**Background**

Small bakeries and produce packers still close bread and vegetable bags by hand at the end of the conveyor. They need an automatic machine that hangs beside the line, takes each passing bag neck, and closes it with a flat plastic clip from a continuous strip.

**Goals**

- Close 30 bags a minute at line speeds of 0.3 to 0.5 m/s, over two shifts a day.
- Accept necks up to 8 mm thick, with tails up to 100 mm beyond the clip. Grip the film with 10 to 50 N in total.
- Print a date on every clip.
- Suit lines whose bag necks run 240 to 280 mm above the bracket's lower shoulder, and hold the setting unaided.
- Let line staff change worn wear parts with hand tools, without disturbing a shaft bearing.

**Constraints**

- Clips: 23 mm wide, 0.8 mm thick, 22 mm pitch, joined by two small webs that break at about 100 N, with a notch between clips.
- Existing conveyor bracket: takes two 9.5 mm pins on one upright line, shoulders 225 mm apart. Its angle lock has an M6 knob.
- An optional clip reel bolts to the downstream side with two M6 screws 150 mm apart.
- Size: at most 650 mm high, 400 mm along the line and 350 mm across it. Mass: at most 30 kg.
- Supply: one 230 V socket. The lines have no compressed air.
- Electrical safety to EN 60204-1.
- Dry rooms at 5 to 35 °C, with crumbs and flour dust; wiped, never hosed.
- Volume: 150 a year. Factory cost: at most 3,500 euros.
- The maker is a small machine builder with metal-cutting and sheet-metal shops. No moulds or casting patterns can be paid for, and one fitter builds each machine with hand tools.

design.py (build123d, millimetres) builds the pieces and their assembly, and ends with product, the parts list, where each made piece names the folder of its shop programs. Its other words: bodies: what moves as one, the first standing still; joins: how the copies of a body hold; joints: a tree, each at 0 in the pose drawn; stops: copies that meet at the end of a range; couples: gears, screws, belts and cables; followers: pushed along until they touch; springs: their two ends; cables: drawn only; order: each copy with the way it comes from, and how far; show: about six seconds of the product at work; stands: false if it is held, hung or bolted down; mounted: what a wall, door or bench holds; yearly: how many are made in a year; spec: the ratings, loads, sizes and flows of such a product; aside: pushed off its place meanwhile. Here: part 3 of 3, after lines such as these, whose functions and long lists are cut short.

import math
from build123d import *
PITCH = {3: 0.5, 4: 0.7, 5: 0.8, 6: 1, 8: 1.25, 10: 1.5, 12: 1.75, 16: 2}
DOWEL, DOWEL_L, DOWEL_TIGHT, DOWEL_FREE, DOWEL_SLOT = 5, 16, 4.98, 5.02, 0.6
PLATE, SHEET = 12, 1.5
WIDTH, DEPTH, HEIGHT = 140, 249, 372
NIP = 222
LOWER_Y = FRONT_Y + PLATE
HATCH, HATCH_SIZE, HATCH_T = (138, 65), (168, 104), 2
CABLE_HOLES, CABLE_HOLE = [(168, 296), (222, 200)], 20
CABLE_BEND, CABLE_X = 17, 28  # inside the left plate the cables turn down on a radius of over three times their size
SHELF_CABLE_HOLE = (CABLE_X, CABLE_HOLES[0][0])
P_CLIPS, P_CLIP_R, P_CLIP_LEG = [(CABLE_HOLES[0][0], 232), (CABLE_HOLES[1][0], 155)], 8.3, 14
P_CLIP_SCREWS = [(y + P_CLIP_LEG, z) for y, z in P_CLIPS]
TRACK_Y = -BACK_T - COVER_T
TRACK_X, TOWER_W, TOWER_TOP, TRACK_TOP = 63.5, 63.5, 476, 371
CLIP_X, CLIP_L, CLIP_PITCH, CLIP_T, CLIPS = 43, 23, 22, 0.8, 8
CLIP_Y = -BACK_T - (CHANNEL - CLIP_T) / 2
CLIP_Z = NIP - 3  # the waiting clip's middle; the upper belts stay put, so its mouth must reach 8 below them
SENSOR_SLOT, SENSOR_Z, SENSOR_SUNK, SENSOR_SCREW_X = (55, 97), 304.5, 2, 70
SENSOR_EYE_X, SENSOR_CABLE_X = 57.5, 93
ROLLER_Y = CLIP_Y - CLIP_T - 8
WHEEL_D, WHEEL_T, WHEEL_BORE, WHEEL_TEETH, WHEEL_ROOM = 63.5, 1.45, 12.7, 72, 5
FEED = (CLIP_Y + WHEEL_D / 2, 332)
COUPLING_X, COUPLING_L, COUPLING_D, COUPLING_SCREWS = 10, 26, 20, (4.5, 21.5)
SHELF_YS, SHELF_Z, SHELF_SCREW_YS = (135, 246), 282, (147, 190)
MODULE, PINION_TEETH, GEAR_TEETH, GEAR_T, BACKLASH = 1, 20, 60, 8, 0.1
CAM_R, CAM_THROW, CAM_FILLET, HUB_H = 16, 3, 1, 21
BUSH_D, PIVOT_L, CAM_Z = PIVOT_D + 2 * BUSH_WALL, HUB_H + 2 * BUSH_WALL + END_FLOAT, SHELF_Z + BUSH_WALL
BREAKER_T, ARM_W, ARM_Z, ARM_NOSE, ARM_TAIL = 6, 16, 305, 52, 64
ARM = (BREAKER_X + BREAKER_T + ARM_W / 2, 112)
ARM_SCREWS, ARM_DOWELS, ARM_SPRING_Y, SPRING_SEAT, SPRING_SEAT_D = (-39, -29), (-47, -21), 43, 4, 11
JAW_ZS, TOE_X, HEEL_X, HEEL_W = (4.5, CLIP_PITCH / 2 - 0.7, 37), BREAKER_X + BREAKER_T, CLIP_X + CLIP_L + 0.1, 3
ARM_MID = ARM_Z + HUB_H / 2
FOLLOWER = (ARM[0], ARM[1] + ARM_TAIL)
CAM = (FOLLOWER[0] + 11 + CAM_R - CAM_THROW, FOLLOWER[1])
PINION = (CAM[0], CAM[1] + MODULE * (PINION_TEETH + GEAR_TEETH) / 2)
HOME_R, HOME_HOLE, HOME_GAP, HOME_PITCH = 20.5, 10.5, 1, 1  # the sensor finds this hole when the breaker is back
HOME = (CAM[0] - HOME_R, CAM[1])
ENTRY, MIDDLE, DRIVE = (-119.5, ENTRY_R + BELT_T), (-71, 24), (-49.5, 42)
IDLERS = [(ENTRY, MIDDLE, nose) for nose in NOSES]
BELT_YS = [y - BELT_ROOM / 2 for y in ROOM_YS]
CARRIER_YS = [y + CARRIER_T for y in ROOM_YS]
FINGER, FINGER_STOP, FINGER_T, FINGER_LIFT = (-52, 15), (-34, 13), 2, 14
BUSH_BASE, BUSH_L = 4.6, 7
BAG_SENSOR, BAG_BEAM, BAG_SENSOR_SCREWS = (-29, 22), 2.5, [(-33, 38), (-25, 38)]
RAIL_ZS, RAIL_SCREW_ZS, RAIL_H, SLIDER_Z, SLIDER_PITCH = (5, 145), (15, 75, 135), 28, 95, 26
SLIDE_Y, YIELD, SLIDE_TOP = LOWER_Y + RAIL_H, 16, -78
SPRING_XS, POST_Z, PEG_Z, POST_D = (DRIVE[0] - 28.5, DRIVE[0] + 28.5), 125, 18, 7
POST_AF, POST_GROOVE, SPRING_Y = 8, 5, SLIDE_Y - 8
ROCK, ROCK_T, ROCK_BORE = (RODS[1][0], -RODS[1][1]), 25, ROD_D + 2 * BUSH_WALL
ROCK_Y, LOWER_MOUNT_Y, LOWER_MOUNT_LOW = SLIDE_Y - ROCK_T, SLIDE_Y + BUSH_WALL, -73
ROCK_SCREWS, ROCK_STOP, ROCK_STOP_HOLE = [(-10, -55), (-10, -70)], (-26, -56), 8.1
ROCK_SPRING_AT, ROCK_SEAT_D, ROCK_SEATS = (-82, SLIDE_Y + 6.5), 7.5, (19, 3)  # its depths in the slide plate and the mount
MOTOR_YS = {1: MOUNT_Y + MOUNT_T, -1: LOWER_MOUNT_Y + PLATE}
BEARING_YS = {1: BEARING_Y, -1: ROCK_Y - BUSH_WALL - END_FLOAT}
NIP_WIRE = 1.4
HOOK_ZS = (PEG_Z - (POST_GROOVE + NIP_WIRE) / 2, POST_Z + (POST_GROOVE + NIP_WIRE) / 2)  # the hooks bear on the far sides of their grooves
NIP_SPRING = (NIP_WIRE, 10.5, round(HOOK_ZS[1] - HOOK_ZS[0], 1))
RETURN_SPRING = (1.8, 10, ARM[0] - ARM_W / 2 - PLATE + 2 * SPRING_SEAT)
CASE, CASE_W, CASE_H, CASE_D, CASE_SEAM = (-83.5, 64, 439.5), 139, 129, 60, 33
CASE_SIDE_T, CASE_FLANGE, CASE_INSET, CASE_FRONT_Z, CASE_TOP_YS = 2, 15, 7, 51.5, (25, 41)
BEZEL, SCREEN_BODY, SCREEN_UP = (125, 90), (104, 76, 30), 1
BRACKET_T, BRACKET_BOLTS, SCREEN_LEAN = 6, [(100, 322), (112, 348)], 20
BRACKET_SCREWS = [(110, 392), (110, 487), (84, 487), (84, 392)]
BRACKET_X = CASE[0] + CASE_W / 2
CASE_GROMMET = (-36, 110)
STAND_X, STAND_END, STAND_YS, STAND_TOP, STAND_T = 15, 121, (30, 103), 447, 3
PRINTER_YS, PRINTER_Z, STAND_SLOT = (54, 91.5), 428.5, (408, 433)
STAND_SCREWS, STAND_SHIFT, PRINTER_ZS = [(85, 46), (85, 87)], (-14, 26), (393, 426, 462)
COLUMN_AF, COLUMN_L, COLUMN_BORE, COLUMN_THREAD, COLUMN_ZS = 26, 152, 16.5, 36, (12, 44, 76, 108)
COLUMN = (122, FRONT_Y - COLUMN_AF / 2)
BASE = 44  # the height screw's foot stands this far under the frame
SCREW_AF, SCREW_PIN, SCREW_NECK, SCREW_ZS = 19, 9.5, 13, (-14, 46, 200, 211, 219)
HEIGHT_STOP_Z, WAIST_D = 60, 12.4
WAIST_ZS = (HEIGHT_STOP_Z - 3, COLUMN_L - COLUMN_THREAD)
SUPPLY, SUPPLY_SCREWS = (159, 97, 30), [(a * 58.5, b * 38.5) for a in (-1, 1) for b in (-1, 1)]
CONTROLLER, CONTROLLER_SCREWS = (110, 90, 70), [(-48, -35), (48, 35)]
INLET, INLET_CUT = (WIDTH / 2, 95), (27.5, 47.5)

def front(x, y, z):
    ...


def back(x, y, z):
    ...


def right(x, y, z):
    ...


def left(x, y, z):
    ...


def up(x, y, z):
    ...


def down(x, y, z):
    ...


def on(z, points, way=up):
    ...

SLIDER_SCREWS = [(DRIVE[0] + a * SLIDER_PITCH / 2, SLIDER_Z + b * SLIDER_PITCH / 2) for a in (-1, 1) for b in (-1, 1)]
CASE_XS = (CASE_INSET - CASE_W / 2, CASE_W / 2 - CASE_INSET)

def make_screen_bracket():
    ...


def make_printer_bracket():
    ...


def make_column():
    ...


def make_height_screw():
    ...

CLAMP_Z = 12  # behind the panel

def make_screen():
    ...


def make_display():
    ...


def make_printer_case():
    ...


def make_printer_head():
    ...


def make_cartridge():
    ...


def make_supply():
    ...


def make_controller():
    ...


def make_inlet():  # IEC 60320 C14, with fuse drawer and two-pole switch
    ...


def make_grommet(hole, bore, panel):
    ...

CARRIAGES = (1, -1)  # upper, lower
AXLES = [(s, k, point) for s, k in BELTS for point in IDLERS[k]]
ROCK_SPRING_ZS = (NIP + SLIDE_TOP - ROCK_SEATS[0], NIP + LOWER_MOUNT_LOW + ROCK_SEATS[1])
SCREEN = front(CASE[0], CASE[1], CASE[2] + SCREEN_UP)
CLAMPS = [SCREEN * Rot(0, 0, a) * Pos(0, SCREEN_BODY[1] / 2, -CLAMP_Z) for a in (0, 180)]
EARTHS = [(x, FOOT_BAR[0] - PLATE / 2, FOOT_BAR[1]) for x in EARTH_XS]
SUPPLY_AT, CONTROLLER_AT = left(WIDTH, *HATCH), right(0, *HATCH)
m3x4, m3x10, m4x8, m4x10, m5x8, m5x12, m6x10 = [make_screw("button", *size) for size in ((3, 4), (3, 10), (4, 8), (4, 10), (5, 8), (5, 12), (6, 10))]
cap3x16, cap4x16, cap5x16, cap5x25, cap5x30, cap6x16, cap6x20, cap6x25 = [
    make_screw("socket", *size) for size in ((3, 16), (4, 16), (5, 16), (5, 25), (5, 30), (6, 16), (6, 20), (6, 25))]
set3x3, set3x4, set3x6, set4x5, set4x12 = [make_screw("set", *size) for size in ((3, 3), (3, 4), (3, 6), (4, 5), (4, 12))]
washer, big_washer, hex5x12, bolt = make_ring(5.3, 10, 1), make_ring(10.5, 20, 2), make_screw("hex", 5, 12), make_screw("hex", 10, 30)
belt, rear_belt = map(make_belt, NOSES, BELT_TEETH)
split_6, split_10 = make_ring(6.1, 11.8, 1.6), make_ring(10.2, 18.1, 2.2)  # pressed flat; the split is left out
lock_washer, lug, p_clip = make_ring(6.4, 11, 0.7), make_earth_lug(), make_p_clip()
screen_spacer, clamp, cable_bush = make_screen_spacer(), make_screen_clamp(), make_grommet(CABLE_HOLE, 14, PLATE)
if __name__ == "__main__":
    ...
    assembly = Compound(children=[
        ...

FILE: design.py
        *[Pos(CASE) * way(x, y, a * CASE_H / 2) * m4x8 for y in CASE_TOP_YS for way, a in ((up, 1), (down, -1)) for x in CASE_XS],  # Case screw
        SCREEN * make_screen(),  # Touch screen-1
        SCREEN * make_display(),  # Display-1
        *[place * clamp for place in CLAMPS],  # Screen clamp
        *[place * down(0, 5, CLAMP_Z - SHEET - 12) * set4x12 for place in CLAMPS],  # Clamp screw
        down(*CASE_GROMMET, CASE[2] - CASE_H / 2) * make_grommet(12, 8, SHEET),  # Case grommet-1

        right(BRACKET_X, 0, 0) * make_screen_bracket(),  # Screen bracket-1
        *[left(BRACKET_X - CASE_SIDE_T, y, z) * m5x8 for y, z in BRACKET_SCREWS],  # Bracket screw
        *[left(0, y, z) * screen_spacer for y, z in BRACKET_BOLTS],  # Screen spacer
        *[left(BRACKET_X, y, z) * big_washer for y, z in BRACKET_BOLTS],  # Screen washer
        *[left(BRACKET_X - 2, y, z) * split_10 for y, z in BRACKET_BOLTS],  # Screen spring washer
        *[left(BRACKET_X - 4.2, y, z) * bolt for y, z in BRACKET_BOLTS],  # Screen bolt

        Location() * make_printer_bracket(),  # Printer bracket-1
        Location() * make_printer_case(),  # Printer case-1
        Location() * make_printer_head(),  # Printer head-1
        Location() * make_cartridge(),  # Printer cartridge-1
        *[place * washer for place in [left(STAND_X, y, PRINTER_Z) for y in PRINTER_YS] + on(HEIGHT + STAND_T, STAND_SCREWS)],  # Printer washer
        *[place * m5x12 for place in [left(STAND_X - 1, y, PRINTER_Z) for y in PRINTER_YS] + on(HEIGHT + STAND_T + 1, STAND_SCREWS)],  # Printer screw

        up(*COLUMN, 0) * make_column(),  # Column-1
        *[back(COLUMN[0], LOWER_Y, z) * cap6x16 for z in COLUMN_ZS],  # Column screw
        back(COLUMN[0], LOWER_Y, HEIGHT_STOP_Z) * split_6,  # Stop spring washer-1
        back(COLUMN[0], LOWER_Y + 1.6, HEIGHT_STOP_Z) * cap6x20,  # Stop screw-1
        up(*COLUMN, 0) * make_height_screw(),  # Height screw-1

        SUPPLY_AT * make_supply(),  # Power supply-1
        *[SUPPLY_AT * down(x, y, -HATCH_T) * m3x4 for x, y in SUPPLY_SCREWS],  # Supply screw
        CONTROLLER_AT * make_controller(),  # Controller-1
        *[CONTROLLER_AT * down(x, y, -HATCH_T) * m4x8 for x, y in CONTROLLER_SCREWS],  # Controller screw
        back(INLET[0], DEPTH + SHEET, INLET[1]) * Rot(0, 0, 180) * make_inlet(),  # Mains inlet-1
        *[front(*point) * lock_washer for point in EARTHS],  # Earth washer
        *[front(*point) * Pos(0, 0, 0.7) * Rot(0, 0, 90) * lug for point in EARTHS],  # Earth lug
        *[front(*point) * Pos(0, 0, 1.45) * m6x10 for point in EARTHS],  # Earth screw
        *[place * cable_bush for place in [left(0, y, z) for y, z in CABLE_HOLES] + [up(*SHELF_CABLE_HOLE, SHELF_Z)]],  # Cable bush
        *[right(PLATE, y, z) * p_clip for y, z in P_CLIPS],  # Cable clip
        *[right(PLATE + 1.8, y, z) * washer for y, z in P_CLIP_SCREWS],  # Cable clip washer
        *[right(PLATE + 2.8, y, z) * m5x8 for y, z in P_CLIP_SCREWS],  # Cable clip screw
    ]).locate(Pos(0, 0, BASE))


# ---- The product
def at(x, y, z):
    return [x, y, z + BASE]


def n(name, *numbers):
    return [f"{name}-{k}" for k in numbers]


def put(copies, way, travel=40):
    return {"put": [copies] if isinstance(copies, str) else copies, "from": way, "travel": travel}


def group(name, first, *steps):
    return {"group": name, "steps": [{"put": [first] if isinstance(first, str) else first}, *steps]}


def made(name, material, finish):
    return {"folder": name.lower().replace(" ", "_"), "material": material, "finish": finish, **({"threads": THREADS[name]} if name in THREADS else {})}


def bought(name, finish, material, grams, **more):
    return {"bought": name, "finish": finish, "material": material, "grams": grams, **more}


def thread(male, m, start, end):
    return {"male": male, "d": m, "pitch": PITCH[m], "from": list(start), "to": list(end)}


def hinge(name, body, point, axis, **more):
    return {"name": name, "type": "hinge", "on": body, "moves": name, "at": at(*point), "axis": axis, **more}


def slide(name, body, point, axis, travel, **more):
    return {**hinge(name, body, point, axis, range=travel, **more), "type": "slide"}


def cable(d, finish, *points):
    """Points are (x, y, z, direction), on the frame unless a body is named last."""
    return {"d": d, "finish": finish, "through": [[(p[4:] or ["frame"])[0], at(*p[:3]), p[3]] for p in points]}


LEFT, RIGHT, FRONT, REAR, ABOVE, BELOW = [-1, 0, 0], [1, 0, 0], [0, -1, 0], [0, 1, 0], [0, 0, 1], [0, 0, -1]
ALUMINIUM, SHEET_STEEL, BAR_STEEL, ACETAL = "aluminium 6061-T6", "stainless steel 304", "stainless steel 303", "acetal (POM)"
BLACK, BRIGHT = "#24262d anodised", "stainless steel"
MADE = {
    (ALUMINIUM, BLACK): ["Left plate", "Right plate", "Top plate", "Front plate", "Crossbar", "Motor shelf", "Roller block", "Breaker arm",
                         "Upper mount", "Lower mount", "Pivot housing", "Slide plate", "Bearing plate"],
    (SHEET_STEEL, BRIGHT): ["Rear cover", "Bottom cover", "Left cover", "Right cover", "Throat cover", "Head cover", "Track back", "Track cover",
                            "Carrier", "Rear carrier", "Finger carrier", "Front belt cover", "Rear belt cover", "Bag finger", "Case front", "Case back",
                            "Case side", "Bracket side", "Screen bracket", "Printer bracket"],
    (BAR_STEEL, BRIGHT): ["Feed shaft", "Upper rod", "Lower rod", "Short spacer", "Long spacer", "Pulley nut",
                          "Finger bush", "Spring post", "Spring peg", "Screen spacer", "Column", "Height screw"],
    ("stainless steel 420", BRIGHT): ["Break plate", "Breaker", "Breaker jaw", "Pivot pin", "Upper shaft", "Lower shaft"],
    ("alloy steel 42CrMo4", "blackened steel"): ["Pinion", "Cam gear"],
    (ACETAL, "black plastic"): ["Shaft housing", "Plunger", "Entry wheel", "Backing bar"],
    ("brass C360", "nickel"): ["Pulley"],
    ("spring steel", "steel"): ["Return spring", "Plunger spring"],
    (SHEET_STEEL, "steel"): ["Nip spring", "Rock spring"],
}
THREADS = {
    "Spring post": [thread(True, 5, (0, 0, -1.6), (0, 0, -PLATE))], "Spring peg": [thread(True, 5, (0, 0, -1.6), (0, 0, -PLATE))],
    "Front plate": [thread(False, 5, (x, POST_Z, 0), (x, POST_Z, PLATE)) for x in SPRING_XS],
    "Slide plate": [thread(False, 5, (x, PEG_Z - NIP, 0), (x, PEG_Z - NIP, PLATE)) for x in SPRING_XS],
    "Column": [thread(False, 16, (0, 0, COLUMN_L), (0, 0, COLUMN_L - COLUMN_THREAD))],
    "Height screw": [thread(True, 16, (0, 0, z0), (0, 0, z1)) for z0, z1 in ((WAIST_ZS[1], SCREW_ZS[2] - 4), (SCREW_ZS[1], WAIST_ZS[0]))],
}
STANDARD = {
    "ISO7380 M3x4": ["Supply screw"], "ISO7380 M3x8": ["Clip sensor screw"], "ISO7380 M3x10": ["Backing screw"],
    "ISO7380 M4x8": ["Cover screw", "Case screw", "Controller screw"], "ISO7380 M4x10": ["Finger screw"],
    "ISO7380 M5x8": ["Bracket screw", "Cable clip screw", "Track cover screw"], "ISO7380 M6x10": ["Blanking screw", "Earth screw"],
    "ISO7380 M5x12": ["Throat screw", "Track screw", "Rod end screw", "Idler screw", "Printer screw"],
    "ISO4762 M3x16": ["Bag sensor screw", "Jaw screw"], "ISO4762 M4x16": ["Rail screw"], "ISO4762 M5x16": ["Motor screw", "Breaker screw"],
    "ISO4762 M5x25": ["Housing screw", "Pivot housing screw"], "ISO4762 M5x30": ["Follower screw"], "ISO4762 M6x16": ["Column screw"],
    "ISO4762 M6x20": ["Rod screw", "Stop screw"], "ISO4762 M6x25": ["Mount screw"], "ISO4017 M10x30": ["Screen bolt"], "ISO4017 M5x12": ["Entry screw"],
    "ISO10642 M3x10": ["Block screw"], "ISO10642 M4x8": ["Break plate screw", "Window screw"],
    "ISO10642 M5x20": ["Frame screw"], "ISO10642 M6x25": ["Front plate screw"],
    "ISO4026 M3x4": ["Shaft set screw"], "ISO4026 M3x6": ["Pin set screw"], "ISO4026 M4x12": ["Clamp screw"], "ISO4026 M10x20": ["Plunger screw"],
    "ISO4026 M3x3": ["Pulley set screw"], "ISO4026 M4x5": ["Coupling set screw", "Pinion set screw", "Rod set screw"],
    "ISO7089 M5": ["Idler washer", "Printer washer", "Cable clip washer"], "ISO7089 M10": ["Screen washer"], "ISO7089 M12": ["Wheel washer"],
    "ISO7040 M12": ["Wheel nut"], "ISO4035 M8x1": ["Home sensor nut"], "ISO2338 5x24": ["Roller pin"], "ISO2338 5x16": ["Dowel"],
    "BEARING 608": ["Idler inner ring", "Idler outer ring"], "BEARING 625": ["Roller inner ring", "Roller outer ring"],
    "BEARING 6901": ["Shaft bearing inner ring", "Shaft bearing outer ring"],
}
LOCKED = ["Idler screw", "Follower screw", "Breaker screw", "Break plate screw", "Motor screw", "Rod screw", "Rod end screw", "Finger screw", "Rail screw",
          "Shaft set screw", "Coupling set screw", "Pinion set screw", "Rod set screw", "Pin set screw", "Pulley set screw", "Jaw screw",
          "Pivot housing screw", "Column screw", "Plunger screw"]
SHORT = "NEMA 23 stepper motor with drive, 56 x 54, 24 V 2.8 A, D shaft 6.35, 1.2 N m"
LONG = "NEMA 23 stepper motor with drive, 56 x 76, 24 V 2.8 A, D shaft 6.35, 1.9 N m"
GUIDE = "profile rail and carriage 15, standard, 140 long, 11.4 kN"
PANEL, PRINTER = "touch screen panel 4.3 inch, 24 V 5 W, with two clamps", "ink jet date printer, 24 V 15 W"
UNITS = {
    "Short motor caps": bought(SHORT, "aluminium", "die-cast aluminium", 110),
    "Short motor body": bought(SHORT, "black paint", "laminated steel", 640),
    "Short motor shaft": bought(SHORT, "ground steel", BAR_STEEL, 7),
    "Belt motor body": bought(LONG, "black paint", "laminated steel", 1100),
    "Belt motor shaft": bought(LONG, "ground steel", BAR_STEEL, 7),
    "Feed wheel": bought("slitting saw 63.5 x 1.45 x 12.7, 72 teeth", "ground steel", "high speed steel", 33),
    "Coupling": bought("flexible beam coupling 20 x 26, bores 6.35 and 8", "aluminium", "aluminium", 17,
                       threads=[thread(False, 4, (0, COUPLING_D / 2, z), (0, 4, z)) for z in COUPLING_SCREWS]),
    "Bush": bought("flanged composite bush 12 x 14 x 9, flange 20", "bronze", "steel-backed bronze and PTFE", 4),
    "Rock bush": bought("flanged composite bush 16 x 18 x 12, flange 24", "bronze", "steel-backed bronze and PTFE", 6.5),
    "Pivot circlip": bought("shaft circlip DIN 471 12 x 1, groove 11.5 x 1.1", "blackened steel", "spring steel", 0.5, flexible=True),
    "Belt": bought("timing belt XL, 6.35 wide, endless, 558.8 long, 110 teeth", "black rubber", "rubber", 8, flexible=True),
    "Rear belt": bought("timing belt XL, 6.35 wide, endless, 584.2 long, 115 teeth", "black rubber", "rubber", 8.5, flexible=True),
    "Rail": bought(GUIDE, "ground steel", "bearing steel", 200),
    "Rail block": bought(GUIDE, "ground steel", "bearing steel", 180,
                         threads=[thread(False, 4, (x - DRIVE[0], z - SLIDER_Z, RAIL_H), (x - DRIVE[0], z - SLIDER_Z, RAIL_H - 5)) for x, z in SLIDER_SCREWS]),
    "Clip sensor": bought("miniature reflex sensor with an angled cable outlet, 10 to 30 V", "black plastic", "PBT-GF30", 4),
    "Bag sensor": bought("optical slot sensor 5 mm, 10 to 30 V", "black plastic", "PBT-GF30", 4),
    "Home sensor": bought("inductive proximity sensor M8 x 1, 30 long, range 2 mm, 10 to 30 V", BRIGHT, BAR_STEEL, 9,
                          threads=[{**thread(True, 8, (0, 0, 0), (0, 0, -30)), "pitch": HOME_PITCH}]),
    "Touch screen": bought(PANEL, "#2c3a4e plastic", "PC", 280),
    "Display": bought(PANEL, "#364a6a plastic", "glass", 20),
    "Screen clamp": bought(PANEL, "black plastic", "PA6-GF30", 2, threads=[thread(False, 4, (0, 5, 4), (0, 5, -4))]),
    "Printer case": bought(PRINTER, BRIGHT, SHEET_STEEL, 450,
                           threads=[thread(False, 5, (STAND_X + STAND_T, y, PRINTER_Z), (STAND_X + STAND_T + 10, y, PRINTER_Z)) for y in PRINTER_YS]),
    "Printer head": bought(PRINTER, "#2b2f38 paint", "aluminium", 150),
    "Printer cartridge": bought(PRINTER, "#7fb4cc plastic", "PP", 20),
    "Power supply": bought("enclosed power supply 24 V 150 W, 6.5 A, 159 x 97 x 30", "aluminium", "aluminium", 480,
                           threads=[thread(False, 3, (x, y, 0), (x, y, 2.5)) for x, y in SUPPLY_SCREWS]),
    "Controller": bought("programmable controller with four pulse outputs and fused supply outputs, 24 V 10 W", "dark grey plastic", "PC-ABS V0", 350,
                         threads=[thread(False, 4, (x, y, 0), (x, y, 8)) for x, y in CONTROLLER_SCREWS]),
    "Mains inlet": bought("IEC appliance inlet with switch and fuse, C14, 10 A, snap-in, 1.5 mm, with a T3.15 A fuse", "black plastic", "PA6", 28),
    "Earth lug": bought("uninsulated earth lug for an M6 screw, 1.5 mm2", "tin", "copper, tinned", 1),
    "Earth washer": bought("serrated lock washer M6, DIN 6798 A, 6.4 x 11 x 0.7", BRIGHT, "stainless spring steel 301", 0.4),
    **{name: bought("spring lock washer M6, DIN 127 B, 6.1 x 11.8 x 1.6", BRIGHT, "stainless spring steel 301", 0.8) for name in ("Mount spring washer", "Stop spring washer")},
    "Screen spring washer": bought("spring lock washer M10, DIN 127 B, 10.2 x 18.1 x 2.2", BRIGHT, "stainless spring steel 301", 2.5),
    "Cable clip": bought("P-clip 12 mm, band 12 wide, rubber-lined steel, M5", "zinc steel", "zinc steel", 6),
    "Case grommet": bought("rubber grommet for a 12 mm hole, 12 x 8, 1.5 mm panel", "black rubber", "rubber", 1, flexible=True),
    "Cable bush": bought("rubber cable bush for a 20 mm hole, 12 mm panel", "black rubber", "rubber", 4, flexible=True),
    "Cable sleeve": bought("rubber cable sleeve 5.5 x 3.2, 6 long", "black rubber", "rubber", 0.1, flexible=True),
    "Clip strip": bought("strip of plastic bag clips 23 x 22 x 0.8", "white plastic", "PS", 3),
}
NAMES = {1: "upper", -1: "lower"}
SEATS = {1: "frame", -1: "rock"}
IDLER_NAMES = [f"{NAMES[s]} {('front', 'rear')[k]} {('entry', 'middle', 'nose')[IDLERS[k].index(point)]} idler" for s, k, point in AXLES]
CARRIERS, BELT_COPIES = ("Finger carrier-1", "Rear carrier-1", "Carrier-1", "Rear carrier-2"), ("Belt-1", "Rear belt-1", "Belt-2", "Rear belt-2")


def carrier_steps(b):
    plate, idlers = CARRIERS[b - 1], [3 * b - 2, 3 * b - 1, 3 * b]
    rings = [f"Idler {ring} ring-{k}" for ring in ("inner", "outer") for k in idlers]
    finger = [put(n("Finger bush", 1, 2), REAR), put("Bag finger-1", REAR), put(n("Finger screw", 1, 2), REAR),
              put("Bag sensor-1", ABOVE), put(n("Bag sensor screw", 1, 2), REAR)]
    return group(f"carrier {b}", plate, put(n("Idler washer", *idlers), FRONT), put(rings, FRONT), put(f"Entry wheel-{b}", FRONT),
                 put(n("Pulley nut", *idlers), FRONT), put([f"Entry screw-{b}", *n("Idler screw", 2 * b - 1, 2 * b)], REAR), put(f"Backing bar-{b}", FRONT),
                 put(n("Backing screw", 2 * b - 1, 2 * b), REAR), *finger * (b == 1))


def carriage_steps(s):
    c = CARRIAGES.index(s) + 1
    name, pair = NAMES[s].capitalize(), (2 * c - 1, 2 * c)

    def belt(b, cover):  # a belt goes on slack, and its entry wheel is set afterwards
        return [carrier_steps(b), put(f"@carrier {b}", FRONT, 70), put(f"Pulley-{b}", FRONT, 60), put(f"Pulley set screw-{b}", [0, 0, s], 10),
                put(BELT_COPIES[b - 1], FRONT, 60), put(n("Short spacer", 2 * b - 1, 2 * b), FRONT, 60), put(cover, FRONT, 60)]

    pivot = [group("pivot", "Pivot housing-1", put("Rock bush-1", FRONT), put("Rock bush-2", REAR)), put("@pivot", FRONT, 110), put("Rock spring-1", BELOW),
             put("Slide plate-1", BELOW), put(n("Pivot housing screw", 1, 2), REAR), put(n("Spring peg", 1, 2), FRONT)]
    return group(f"{NAMES[s]} carriage", f"{name} mount-1",
                 put(n("Dowel", 3, 4), RIGHT) if s > 0 else put("Dowel-5", FRONT), put(n(f"{name} rod", 1, 2), FRONT), put(n("Rod screw", *pair), REAR),
                 group(f"{NAMES[s]} motor", [f"Belt motor body-{c}", f"Belt motor shaft-{c}"], put(f"{name} shaft-1", FRONT), put(n("Shaft set screw", *pair), [0, 0, s], 10)),
                 put(f"@{NAMES[s]} motor", REAR, 170), put(n("Motor screw", *range(4 * c + 5, 4 * c + 9)), REAR, 110), *pivot * (s < 0),
                 group(f"{NAMES[s]} bearing", f"Bearing plate-{c}", put([f"Shaft bearing inner ring-{c}", f"Shaft bearing outer ring-{c}"], [0, -s, 0])),
                 put(f"@{NAMES[s]} bearing", FRONT, 90), put(n("Rod set screw", *pair), [0, 0, -s], 15),
                 *belt(pair[1], f"Rear belt cover-{c}"), put(n("Long spacer", *pair), FRONT, 50),
                 *belt(pair[0], f"Front belt cover-{c}"), put(n("Rod end screw", *pair), FRONT))


def drive_body(s):
    c = CARRIAGES.index(s) + 1
    return [f"Belt motor shaft-{c}", f"{NAMES[s].capitalize()} shaft-1", f"Shaft bearing inner ring-{c}",
            *[copy for name in ("Pulley", "Pulley set screw", "Shaft set screw") for copy in n(name, 2 * c - 1, 2 * c)]]


SLIDE_BODY = ["Slide plate-1", "Rail block-1", "Pivot housing-1", *n("Rail screw", 4, 5, 6, 7),
              *[copy for name in ("Spring peg", "Rock bush", "Pivot housing screw") for copy in n(name, 1, 2)]]
ROCK_BODY = ["Lower mount-1", "Dowel-5", "Belt motor body-2", "Bearing plate-2", "Shaft bearing outer ring-2", "Front belt cover-2", "Rear belt cover-2",
             *CARRIERS[2:], *BELT_COPIES[2:], *n("Lower rod", 1, 2), *n("Motor screw", 13, 14, 15, 16),
             *[copy for name in ("Rod screw", "Rod end screw", "Rod set screw", "Long spacer", "Backing bar", "Entry screw") for copy in n(name, 3, 4)],
             *[copy for name in ("Short spacer", "Backing screw", "Idler screw") for copy in n(name, 5, 6, 7, 8)],
             *[copy for name in ("Idler washer", "Idler inner ring", "Pulley nut") for copy in n(name, *range(7, 13))]]
ROCK_SWING = math.degrees((ROCK_STOP_HOLE - DOWEL) / 2 / math.dist(ROCK, ROCK_STOP))
HOOK_LIFT = (NIP_SPRING[1] - POST_GROOVE) / 2 - NIP_WIRE  # centres a hook on its post or peg
BREAKER_SWING = math.degrees(2 * CAM_THROW / ARM_TAIL)
FEED_STEP = math.degrees(CLIP_PITCH / (WHEEL_D / 2))
SCREW_TRAVEL = (COLUMN_L - SCREW_ZS[2], 0)
UPPER_BUSH, LOWER_BUSH = CABLE_HOLES
LUG_ENDS = [(x, y - 2.85, z + 21) for x, y, z in EARTHS]
TERMINAL_X = CONTROLLER[2] - 12

SUPPLY_END = (WIDTH - SUPPLY[2] + 13, HATCH[0] + SUPPLY[0] / 2 - 9)


def to_controller(k, row):
    return (TERMINAL_X, HATCH[0] - 45.5 + 7 * k, HATCH[1] + row * 37.5, LEFT)


def drop(k):
    """Down in front of the controller, and round into its upper terminal k."""
    x, y, z, _ = end = to_controller(k, 1)
    return [(x + CABLE_BEND, y, z + CABLE_BEND, BELOW), end]


def inward(bush, aside, out):
    """In through a bush of the left plate and round to plumb; the cable lies aside of the bundle's middle, and so far out in the bend."""
    y, z = bush[0] + aside, bush[1]
    return [(0, y, z + out, RIGHT), (CABLE_X - CABLE_BEND, y, z + out, RIGHT), (CABLE_X + out, y, z - CABLE_BEND, BELOW)]


def clipped(clip, aside, out):
    return [(PLATE + P_CLIP_R + out, clip[0] + aside, clip[1] + z, BELOW) for z in (4, -4)]


def from_head(k, aside, out):
    """Through the upper bush, the shelf and a clip, down to the controller's terminal k."""
    return [*inward(UPPER_BUSH, aside, out), (CABLE_X + out, UPPER_BUSH[0] + aside, SHELF_Z - PLATE, BELOW), *clipped(P_CLIPS[0], aside, out), *drop(k)]


def from_carriage(k, aside):
    """Through the lower bush and a clip, and over the controller to its terminal k."""
    return [*inward(LOWER_BUSH, aside, 0), *clipped(P_CLIPS[1], aside, 0), (50, 196 + aside, 136, [1, -1, 1]), *drop(k)]


product = {
    "name": "Automatic bag clip closer",
    "yearly": 150,
    "pieces": {**{name: made(name, material, finish) for (material, finish), names in MADE.items() for name in names},
               **{name: {"bought": size + " with thread lock" * (name in LOCKED), "finish": BRIGHT} for size, names in STANDARD.items() for name in names}, **UNITS},

    "bodies": {
        "frame": ["Left plate-1"], "slide": SLIDE_BODY, "rock": ROCK_BODY, "upper drive": drive_body(1), "lower drive": drive_body(-1),
        **{name: [f"Idler outer ring-{k + 1}"] + [f"Entry wheel-{k // 3 + 1}"] * (k % 3 == 0) for k, name in enumerate(IDLER_NAMES)},
        "finger": ["Bag finger-1"],
        "feed": ["Short motor shaft-1", "Coupling-1", *n("Coupling set screw", 1, 2), "Feed shaft-1", "Feed wheel-1", "Wheel washer-1", "Wheel nut-1"],
        "roller": ["Roller outer ring-1"], "strip": ["Clip strip-1"],
        "pinion": ["Short motor shaft-2", "Pinion-1", "Pinion set screw-1"], "cam": ["Cam gear-1", *n("Bush", 1, 2)],
        "breaker": ["Breaker arm-1", "Breaker-1", "Breaker jaw-1", *n("Breaker screw", 1, 2), *n("Jaw screw", 1, 2), *n("Dowel", 1, 2), *n("Bush", 3, 4),
                    "Follower screw-1", "Idler washer-13", "Idler inner ring-13", "Pulley nut-13"],
        "follower": ["Idler outer ring-13"], "height": ["Height screw-1"],
        "screen": ["Screen bracket-1", "Case front-1", "Case back-1", "Case side-1", "Bracket side-1", "Touch screen-1", "Display-1", "Case grommet-1",
                   *n("Case screw", *range(1, 13)), *n("Bracket screw", 1, 2, 3, 4), *n("Screen clamp", 1, 2), *n("Clamp screw", 1, 2)],
        "printer stand": ["Printer bracket-1"],
        "printer": ["Printer case-1", "Printer head-1", "Printer cartridge-1", *n("Printer washer", 1, 2), *n("Printer screw", 1, 2)],
    },
    # glue at the shaft bearings is retaining compound, and they stay in place when a belt is changed; the display is bonded in as sold
    # the roller's m6 pin and the rubber sleeve are tight as sold, and drawn at their nominal size
    "joins": [*[[f"Entry wheel-{b}", f"Idler outer ring-{3 * b - 2}", "press"] for b in (1, 2, 3, 4)],
              *[[f"Shaft bearing outer ring-{c}", f"Bearing plate-{c}", "glue"] for c in (1, 2)],
              ["Shaft bearing inner ring-1", "Upper shaft-1", "glue"], ["Shaft bearing inner ring-2", "Lower shaft-1", "glue"],
              *[[f"Bush-{k}", "Cam gear-1" if k < 3 else "Breaker arm-1", "press"] for k in (1, 2, 3, 4)],
              ["Pivot pin-1", "Motor shelf-1", "press"], ["Pivot pin-2", "Crossbar-1", "press"],
              *[[f"Rock bush-{k}", "Pivot housing-1", "press"] for k in (1, 2)],
              *[[f"Dowel-{k + 1}", seat, "press"] for k, seat in enumerate(["Breaker arm-1"] * 2 + ["Upper mount-1"] * 2 + ["Lower mount-1"])],
              ["Roller inner ring-1", "Roller pin-1", "press"], ["Cable sleeve-1", "Track back-1", "press"],
              ["Mains inlet-1", "Rear cover-1", "snap"], ["Display-1", "Touch screen-1", "glue"]],
    "joints": [
        slide("slide", "frame", (DRIVE[0], SLIDE_Y, SLIDER_Z), BELOW, [0, YIELD]),
        hinge("rock", "slide", (ROCK[0], ROCK_Y + ROCK_T / 2, NIP + ROCK[1]), FRONT, range=[-ROCK_SWING, ROCK_SWING], after={"slide": YIELD / 2}),
        *[hinge(f"{NAMES[s]} drive", SEATS[s], (DRIVE[0], BEARING_YS[s], NIP + s * DRIVE[1]), [0, -s, 0]) for s in CARRIAGES],
        # each entry wheel is also set 3 out or 9 in along its slot to tension its belt, and clamped there by its screw
        *[hinge(name, SEATS[s], (point[0], BELT_YS[k], NIP + s * point[1]), [0, -s, 0]) for name, (s, k, point) in zip(IDLER_NAMES, AXLES)],
        hinge("finger", "frame", (FINGER[0], CARRIER_YS[0] + BUSH_BASE + 1, NIP + FINGER[1]), FRONT, range=[0, FINGER_LIFT], holds_by="load"),
        hinge("feed", "frame", (TRACK_X, *FEED), RIGHT),  # the shaft swivels in its coupling: the far end floats 1 either way, and the plunger presses the wheel on with 32 N
        hinge("roller", "frame", (TRACK_X, ROLLER_Y, FEED[1]), RIGHT),
        slide("strip", "frame", (TRACK_X, CLIP_Y, FEED[1]), BELOW, [0, 200], comes_out=True),
        hinge("pinion", "frame", (*PINION, SHELF_Z), ABOVE), hinge("cam", "frame", (*CAM, SHELF_Z + 12), ABOVE),
        hinge("breaker", "frame", (*ARM, ARM_MID), ABOVE, range=[0, BREAKER_SWING]),
        hinge("follower", "breaker", (*FOLLOWER, ARM_Z - 4), ABOVE),
        # on the conveyor the screw stays, and the frame rises or sinks on it
        {"name": "height", "type": "screw", "on": "frame", "moves": "height", "at": at(*COLUMN, COLUMN_L), "axis": ABOVE, "pitch": PITCH[16],
         "range": [360 * mm / PITCH[16] for mm in SCREW_TRAVEL]},
        hinge("screen", "frame", (BRACKET_X, *BRACKET_BOLTS[0]), LEFT, range=[0, SCREEN_LEAN], holds_by=["Screen washer-2", "Screen bracket-1"]),
        slide("printer stand", "frame", (*STAND_SCREWS[0], HEIGHT), RIGHT, list(STAND_SHIFT), holds_by=["Printer washer-3", "Printer bracket-1"]),
        slide("printer", "printer stand", (STAND_X, PRINTER_YS[0], PRINTER_Z), ABOVE, [HEIGHT + 2 * STAND_T - PRINTER_ZS[0], STAND_SLOT[1] - PRINTER_Z],
              holds_by=["Printer washer-1", "Printer bracket-1"]),
    ],
    "stops": [{"joint": "slide", "at": 0, "between": ["Belt-2", "Belt-1"]}, {"joint": "slide", "at": YIELD, "between": ["Pivot housing-1", "Spring post-2"]},
              *[{"joint": "rock", "at": a * ROCK_SWING, "between": ["Dowel-5", "Pivot housing-1"]} for a in (-1, 1)],
              {"joint": "height", "at": 0, "between": ["Height screw-1", "Stop screw-1"]},
              *[{"joint": "finger", "at": a, "between": ["Bag finger-1", "Finger bush-2"]} for a in (0, FINGER_LIFT)]],
    "couples": [
        *[{"follows": name, "drive": f"{NAMES[s]} drive", "belt": BELT_COPIES[k // 3], "crossed": point == MIDDLE,
           "between": [f"Entry wheel-{k // 3 + 1}" if point == ENTRY else f"Idler outer ring-{k + 1}", f"Pulley-{k // 3 + 1}"]}
          for k, (name, (s, _, point)) in enumerate(zip(IDLER_NAMES, AXLES))],
        {"follows": "cam", "drive": "pinion", "ratio": -PINION_TEETH / GEAR_TEETH, "between": ["Cam gear-1", "Pinion-1"]},
        {"follows": "strip", "drive": "feed", "friction": True, "between": ["Clip strip-1", "Feed wheel-1"]},
        {"follows": "roller", "drive": "strip", "friction": True, "between": ["Roller outer ring-1", "Clip strip-1"]},
    ],
    "followers": [{"joint": "breaker", "between": ["Idler outer ring-13", "Cam gear-1"], "toward": -1}],
    "springs": [
        *[{"copy": f"Nip spring-{k + 1}", "from": ["slide", at(x, SPRING_Y, HOOK_ZS[0])], "to": ["frame", at(x, SPRING_Y, HOOK_ZS[1])]} for k, x in enumerate(SPRING_XS)],
        # the rock spring bears the motor's weight, and shares the nip's force between entry and nose
        {"copy": "Rock spring-1", "from": ["slide", at(*ROCK_SPRING_AT, ROCK_SPRING_ZS[0])], "to": ["rock", at(*ROCK_SPRING_AT, ROCK_SPRING_ZS[1])]},
        {"copy": "Return spring-1", "from": ["frame", at(PLATE - SPRING_SEAT, ARM[1] + ARM_SPRING_Y, ARM_MID)],
         "to": ["breaker", at(PLATE - SPRING_SEAT + RETURN_SPRING[2], ARM[1] + ARM_SPRING_Y, ARM_MID)]},
    ],
    "cables": [
        # mains: live and neutral from the switch; the earth goes to a screw of its own, and from a second one to the supply
        cable(2.5, "brown plastic", (INLET[0] + 4, 219, INLET[1] + 17.5, FRONT), (86, SUPPLY_END[1], 110, RIGHT), (*SUPPLY_END, 105.5, RIGHT)),
        cable(2.5, "blue plastic", (INLET[0] - 4, 219, INLET[1] + 17.5, FRONT), (84, SUPPLY_END[1] - 4, 103, RIGHT), (*SUPPLY_END, 96, RIGHT)),
        cable(2.5, "green plastic", (INLET[0], 219, INLET[1] - 11.5, FRONT), (INLET[0], 210, INLET[1] - 20.5, BELOW), (*LUG_ENDS[0], BELOW)),
        cable(2.5, "green plastic", (*LUG_ENDS[1], ABOVE), (100, 214, 72, ABOVE), (*SUPPLY_END, 86.5, RIGHT)),
        # 24 V to the controller, which passes it on with the signals; each cable's cores end at one terminal
        cable(2.5, "red plastic", (*SUPPLY_END, 58, LEFT), (90, 190, 40, [-1, -1, -1]), to_controller(12, -1)),
        cable(2.5, "black plastic", (*SUPPLY_END, 67.5, LEFT), (90, 196, 46, [-1, -1, -1]), to_controller(13, -1)),
        cable(5, "black rubber", (-69, FEED[0] + 27, FEED[1] + 8, REAR), (-58, 90, 322, REAR), (-29, 143, 299, REAR), *from_head(10, 2.7, 0)),
        cable(5, "#2f4fa8 plastic", (CASE_GROMMET[0], CASE[1] + SCREEN_BODY[2], 415, REAR, "screen"), (*CASE_GROMMET, 399, BELOW, "screen"), (*CASE_GROMMET, 345, BELOW, "screen"),
              (-24, 136, 304, [1, 3, -1]), *from_head(7, -2.7, 0)),
        cable(4, "black rubber", (BAG_SENSOR[0], -4.5, NIP + BAG_SENSOR[1] + 22, ABOVE), (-22, 12, 281, REAR), (-16, 70, 286, REAR), (-19, 127, 300, REAR),
              (-16, 153, 293, REAR), *from_head(9, 0, -3.7)),
        cable(4, "black rubber", (30, 99, 415, REAR, "printer"), (12, 135, 396, [-1, 1, -1]), (-6, 150, 362, BELOW), (-16, UPPER_BUSH[0], 316, BELOW), *from_head(8, 0, 3.7)),
        cable(3, "grey plastic", (SENSOR_CABLE_X, TRACK_Y + SENSOR_SUNK, SENSOR_Z, REAR), (SENSOR_CABLE_X, 2, SENSOR_Z, REAR), (100, 70, 286, REAR),
              (106, 114, 286, REAR), (106, 126, 274, BELOW), *drop(6)),
        cable(3, "grey plastic", (*HOME, CAM_Z - HOME_GAP - 33, BELOW), *drop(5)),
        cable(5, "black rubber", (PINION[0] + 27, PINION[1] + 8, SHELF_Z - PLATE - 69, RIGHT), (PINION[0] + 27 + CABLE_BEND, PINION[1] + 8, SHELF_Z - PLATE - 69 - CABLE_BEND, BELOW), *drop(13)),
        cable(5, "black rubber", (DRIVE[0] + 27, MOTOR_YS[1] + 91, NIP + DRIVE[1] + 8, RIGHT), (-6, 225, 255, BELOW), (-CABLE_BEND, 225, LOWER_BUSH[1] + CABLE_BEND, BELOW),
              *from_carriage(12, 3)),
        # the lower motor's cable hangs in a loop, which takes up the carriage's travel
        cable(5, "black rubber", (DRIVE[0] + 27, MOTOR_YS[-1] + 91, NIP - DRIVE[1] + 8, RIGHT, "rock"), (-6, 171, 171, BELOW, "rock"), (-11, 195, 149, REAR),
              (-CABLE_BEND, 219, LOWER_BUSH[1] - CABLE_BEND, ABOVE), *from_carriage(11, -3)),
    ],
    "order": [
        {"put": ["Left plate-1"]}, put(n("Cable bush", 1, 2), LEFT), *[put(n(f"Cable clip{part}", 1, 2), RIGHT) for part in ("", " washer", " screw")],
        put("Crossbar-2", RIGHT), put("Return spring-1", RIGHT),
        group("arm", "Breaker arm-1", put("Bush-3", BELOW), put("Bush-4", ABOVE), put("Idler washer-13", BELOW), put(["Idler inner ring-13", "Idler outer ring-13"], BELOW),
              put("Pulley nut-13", BELOW), put("Follower screw-1", ABOVE), put(n("Dowel", 1, 2), LEFT), put("Breaker-1", LEFT), put(n("Breaker screw", 1, 2), LEFT),
              group("pivot bar", "Crossbar-1", put("Pivot pin-2", ABOVE)), put("@pivot bar", BELOW, 90), put("Pivot circlip-2", ABOVE)),
        put("@arm", RIGHT),
        group("cam unit", "Motor shelf-1", put("Pivot pin-1", ABOVE),
              group("breaker motor", ["Short motor caps-2", "Short motor body-2", "Short motor shaft-2"], put("Pinion-1", ABOVE), put("Pinion set screw-1", REAR, 10)),
              put("@breaker motor", BELOW), put(n("Motor screw", 5, 6, 7, 8), BELOW, 90),
              group("cam", "Cam gear-1", put("Bush-1", BELOW), put("Bush-2", ABOVE)), put("@cam", ABOVE), put("Pivot circlip-1", ABOVE),
              put("Home sensor-1", BELOW), put("Home sensor nut-1", BELOW), put("Cable bush-3", ABOVE)),
        put("@cam unit", RIGHT, 130), put(n("Frame screw", *range(4, 10)), LEFT),
        put(["Short motor caps-1", "Short motor body-1", "Short motor shaft-1"], LEFT), put(n("Motor screw", 1, 2, 3, 4), LEFT, 90),
        group("feed shaft", "Feed shaft-1", put("Feed wheel-1", LEFT, 50), put("Wheel washer-1", LEFT, 50), put("Wheel nut-1", LEFT, 50),
              put("Coupling-1", LEFT), put("Coupling set screw-2", ABOVE)),
        put("@feed shaft", RIGHT, 130), put("Coupling set screw-1", ABOVE, 50),
        put("Top plate-1", ABOVE), put("Right plate-1", RIGHT), put(n("Frame screw", 1, 2, 3), LEFT), put(n("Frame screw", *range(10, 19)), RIGHT),
        put("Shaft housing-1", RIGHT), put(n("Housing screw", 1, 2, 3, 4), RIGHT),
        put("Plunger-1", REAR, 70), put("Plunger spring-1", REAR, 70), put("Plunger screw-1", REAR),
        put(n("Earth washer", 1, 2), FRONT), put(n("Earth lug", 1, 2), FRONT), put(n("Earth screw", 1, 2), FRONT),
        group("controller", "Left cover-1", put("Controller-1", RIGHT), put(n("Controller screw", 1, 2), LEFT)),
        put("@controller", LEFT, 80), put(n("Cover screw", 1, 2, 3, 4), LEFT),
        group("front", "Front plate-1", put(["Rail-1", "Rail block-1"], REAR), put(n("Rail screw", 1, 3), REAR),
              {**put("Rail screw-2", REAR), "aside": {"Rail block-1": [0, 0, 17]}}, put(n("Spring post", 1, 2), REAR), put(n("Blanking screw", 1, 2, 3), FRONT)),
        put("@front", FRONT, 90), put(n("Front plate screw", *range(1, 7)), FRONT),
        {"put": ["Head cover-1"], "path": [[0, 0, -20], [160, 0, 0]]}, put(n("Cover screw", 9, 10), LEFT), put(n("Cover screw", 11, 12), RIGHT),
        {"put": ["Throat cover-1"], "path": [[0, -7, 0], [170, 0, 0]]}, put(n("Throat screw", 1, 2), FRONT),
        group("column", "Column-1", put("Height screw-1", ABOVE, 210)), put("@column", FRONT), put(n("Column screw", 1, 2, 3, 4), REAR),
        put("Stop spring washer-1", REAR), put("Stop screw-1", REAR),
        group("track", "Track cover-1",
              group("roller", "Roller pin-1", put(["Roller inner ring-1", "Roller outer ring-1"], LEFT), put("Roller block-1", LEFT), put("Roller block-2", RIGHT),
                    put(n("Pin set screw", 1, 2), FRONT)),
              put("@roller", FRONT), put(n("Block screw", 1, 2, 3, 4), REAR), put("Clip sensor-1", FRONT), put("Clip sensor screw-1", FRONT),
              put("Track back-1", REAR), put(n("Track cover screw", *range(1, 7)), FRONT), put(n("Window screw", 1, 2, 3, 4), FRONT),
              put("Cable sleeve-1", REAR), put("Break plate-1", FRONT), put(n("Break plate screw", 1, 2), FRONT)),
        put("@track", FRONT), put(n("Track screw", 1, 2, 3, 4), FRONT),
        put("Breaker jaw-1", BELOW), put(n("Jaw screw", 1, 2), RIGHT, 20),  # set to a clip in the track
        # the springs hang on their posts first; their lower hooks are drawn down over the pegs once the carriage is screwed on
        {"put": n("Nip spring", 1, 2), "path": [[0, 0, HOOK_LIFT], [0, 40, 0]]},
        carriage_steps(-1), {"put": ["@lower carriage"], "path": [[0, 0, HOOK_LIFT], [0, 16, 0], [-200, 0, 0]]}, put(n("Rail screw", 4, 5, 6, 7), REAR),
        carriage_steps(1), put("@upper carriage", LEFT, 200), put(n("Mount spring washer", 1, 2), LEFT), put(n("Mount screw", 1, 2), LEFT),
        group("supply", "Right cover-1", put("Power supply-1", LEFT), put(n("Supply screw", 1, 2, 3, 4), RIGHT)),
        put("@supply", RIGHT), put(n("Cover screw", 5, 6, 7, 8), RIGHT),
        put("Rear cover-1", REAR), put(n("Cover screw", *range(13, 19)), REAR), put("Mains inlet-1", REAR),
        put("Bottom cover-1", BELOW), put(n("Cover screw", *range(19, 23)), BELOW),
        group("screen", "Case front-1", put(["Touch screen-1", "Display-1"], FRONT), put("Screen clamp-1", ABOVE, 8), put("Screen clamp-2", BELOW, 8), put(n("Clamp screw", 1, 2), REAR),
              group("bracket", "Bracket side-1", put("Screen bracket-1", RIGHT), put(n("Bracket screw", 1, 2, 3, 4), LEFT)),
              put("@bracket", RIGHT), put("Case side-1", LEFT), put(n("Case screw", 1, 2, 3, 4), FRONT), put(n("Case screw", 5, 6), ABOVE), put(n("Case screw", 7, 8), BELOW),
              put("Case back-1", REAR), put(n("Case screw", 9, 10), ABOVE), put(n("Case screw", 11, 12), BELOW), put("Case grommet-1", BELOW)),
        put(n("Screen spacer", 1, 2), LEFT), put("@screen", LEFT), put(n("Screen washer", 1, 2), LEFT),
        put(n("Screen spring washer", 1, 2), LEFT), put(n("Screen bolt", 1, 2), LEFT),
        put("Printer bracket-1", ABOVE), put(n("Printer washer", 3, 4), ABOVE), put(n("Printer screw", 3, 4), ABOVE),
        put(["Printer case-1", "Printer head-1", "Printer cartridge-1"], ABOVE, 100), put(n("Printer washer", 1, 2), LEFT, 12), put(n("Printer screw", 1, 2), LEFT, 16),
        put("Clip strip-1", ABOVE, 260),
    ],

    "show": [
        {"move": {"upper drive": 720, "lower drive": 720, "slide": 3.2, "rock": -1.6, "finger": FINGER_LIFT}, "seconds": 1.6, "steady": True},
        {"move": {"upper drive": 1440, "lower drive": 1440, "slide": 0, "rock": 0, "finger": 0}, "seconds": 1.6, "steady": True},
        {"move": {"pinion": 360 * GEAR_TEETH / PINION_TEETH}, "seconds": 1.6}, {"move": {"feed": FEED_STEP}, "seconds": 1},
    ],
    "stands": False, "mounted": ["Height screw-1"],  # the conveyor's bracket holds the screw by both its end pins, and its angle lock keeps the head from swinging round it
    "spec": {"volts": 230, "watts": 150, "grams": 23000,
             # two webs shear at about 100 N; 6 at the toe is the least stroke that breaks a clip off; three turns of the pinion give 10.8 and back
             "work": [{"drive": "pinion", "by": "motor", "out": "breaker", "travel": math.degrees(6 / ARM[1]), "newtons": 100 * ARM[1], "rated": 1200},
                      {"drive": "feed", "by": "motor", "out": "strip", "travel": CLIP_PITCH, "newtons": 5, "rated": 1200}],
             "loads": [{"on": "Breaker jaw-1", "newtons": 100, "way": LEFT, "at": at(TOE_X, CLIP_Y, CLIP_Z + 7)}]},
}
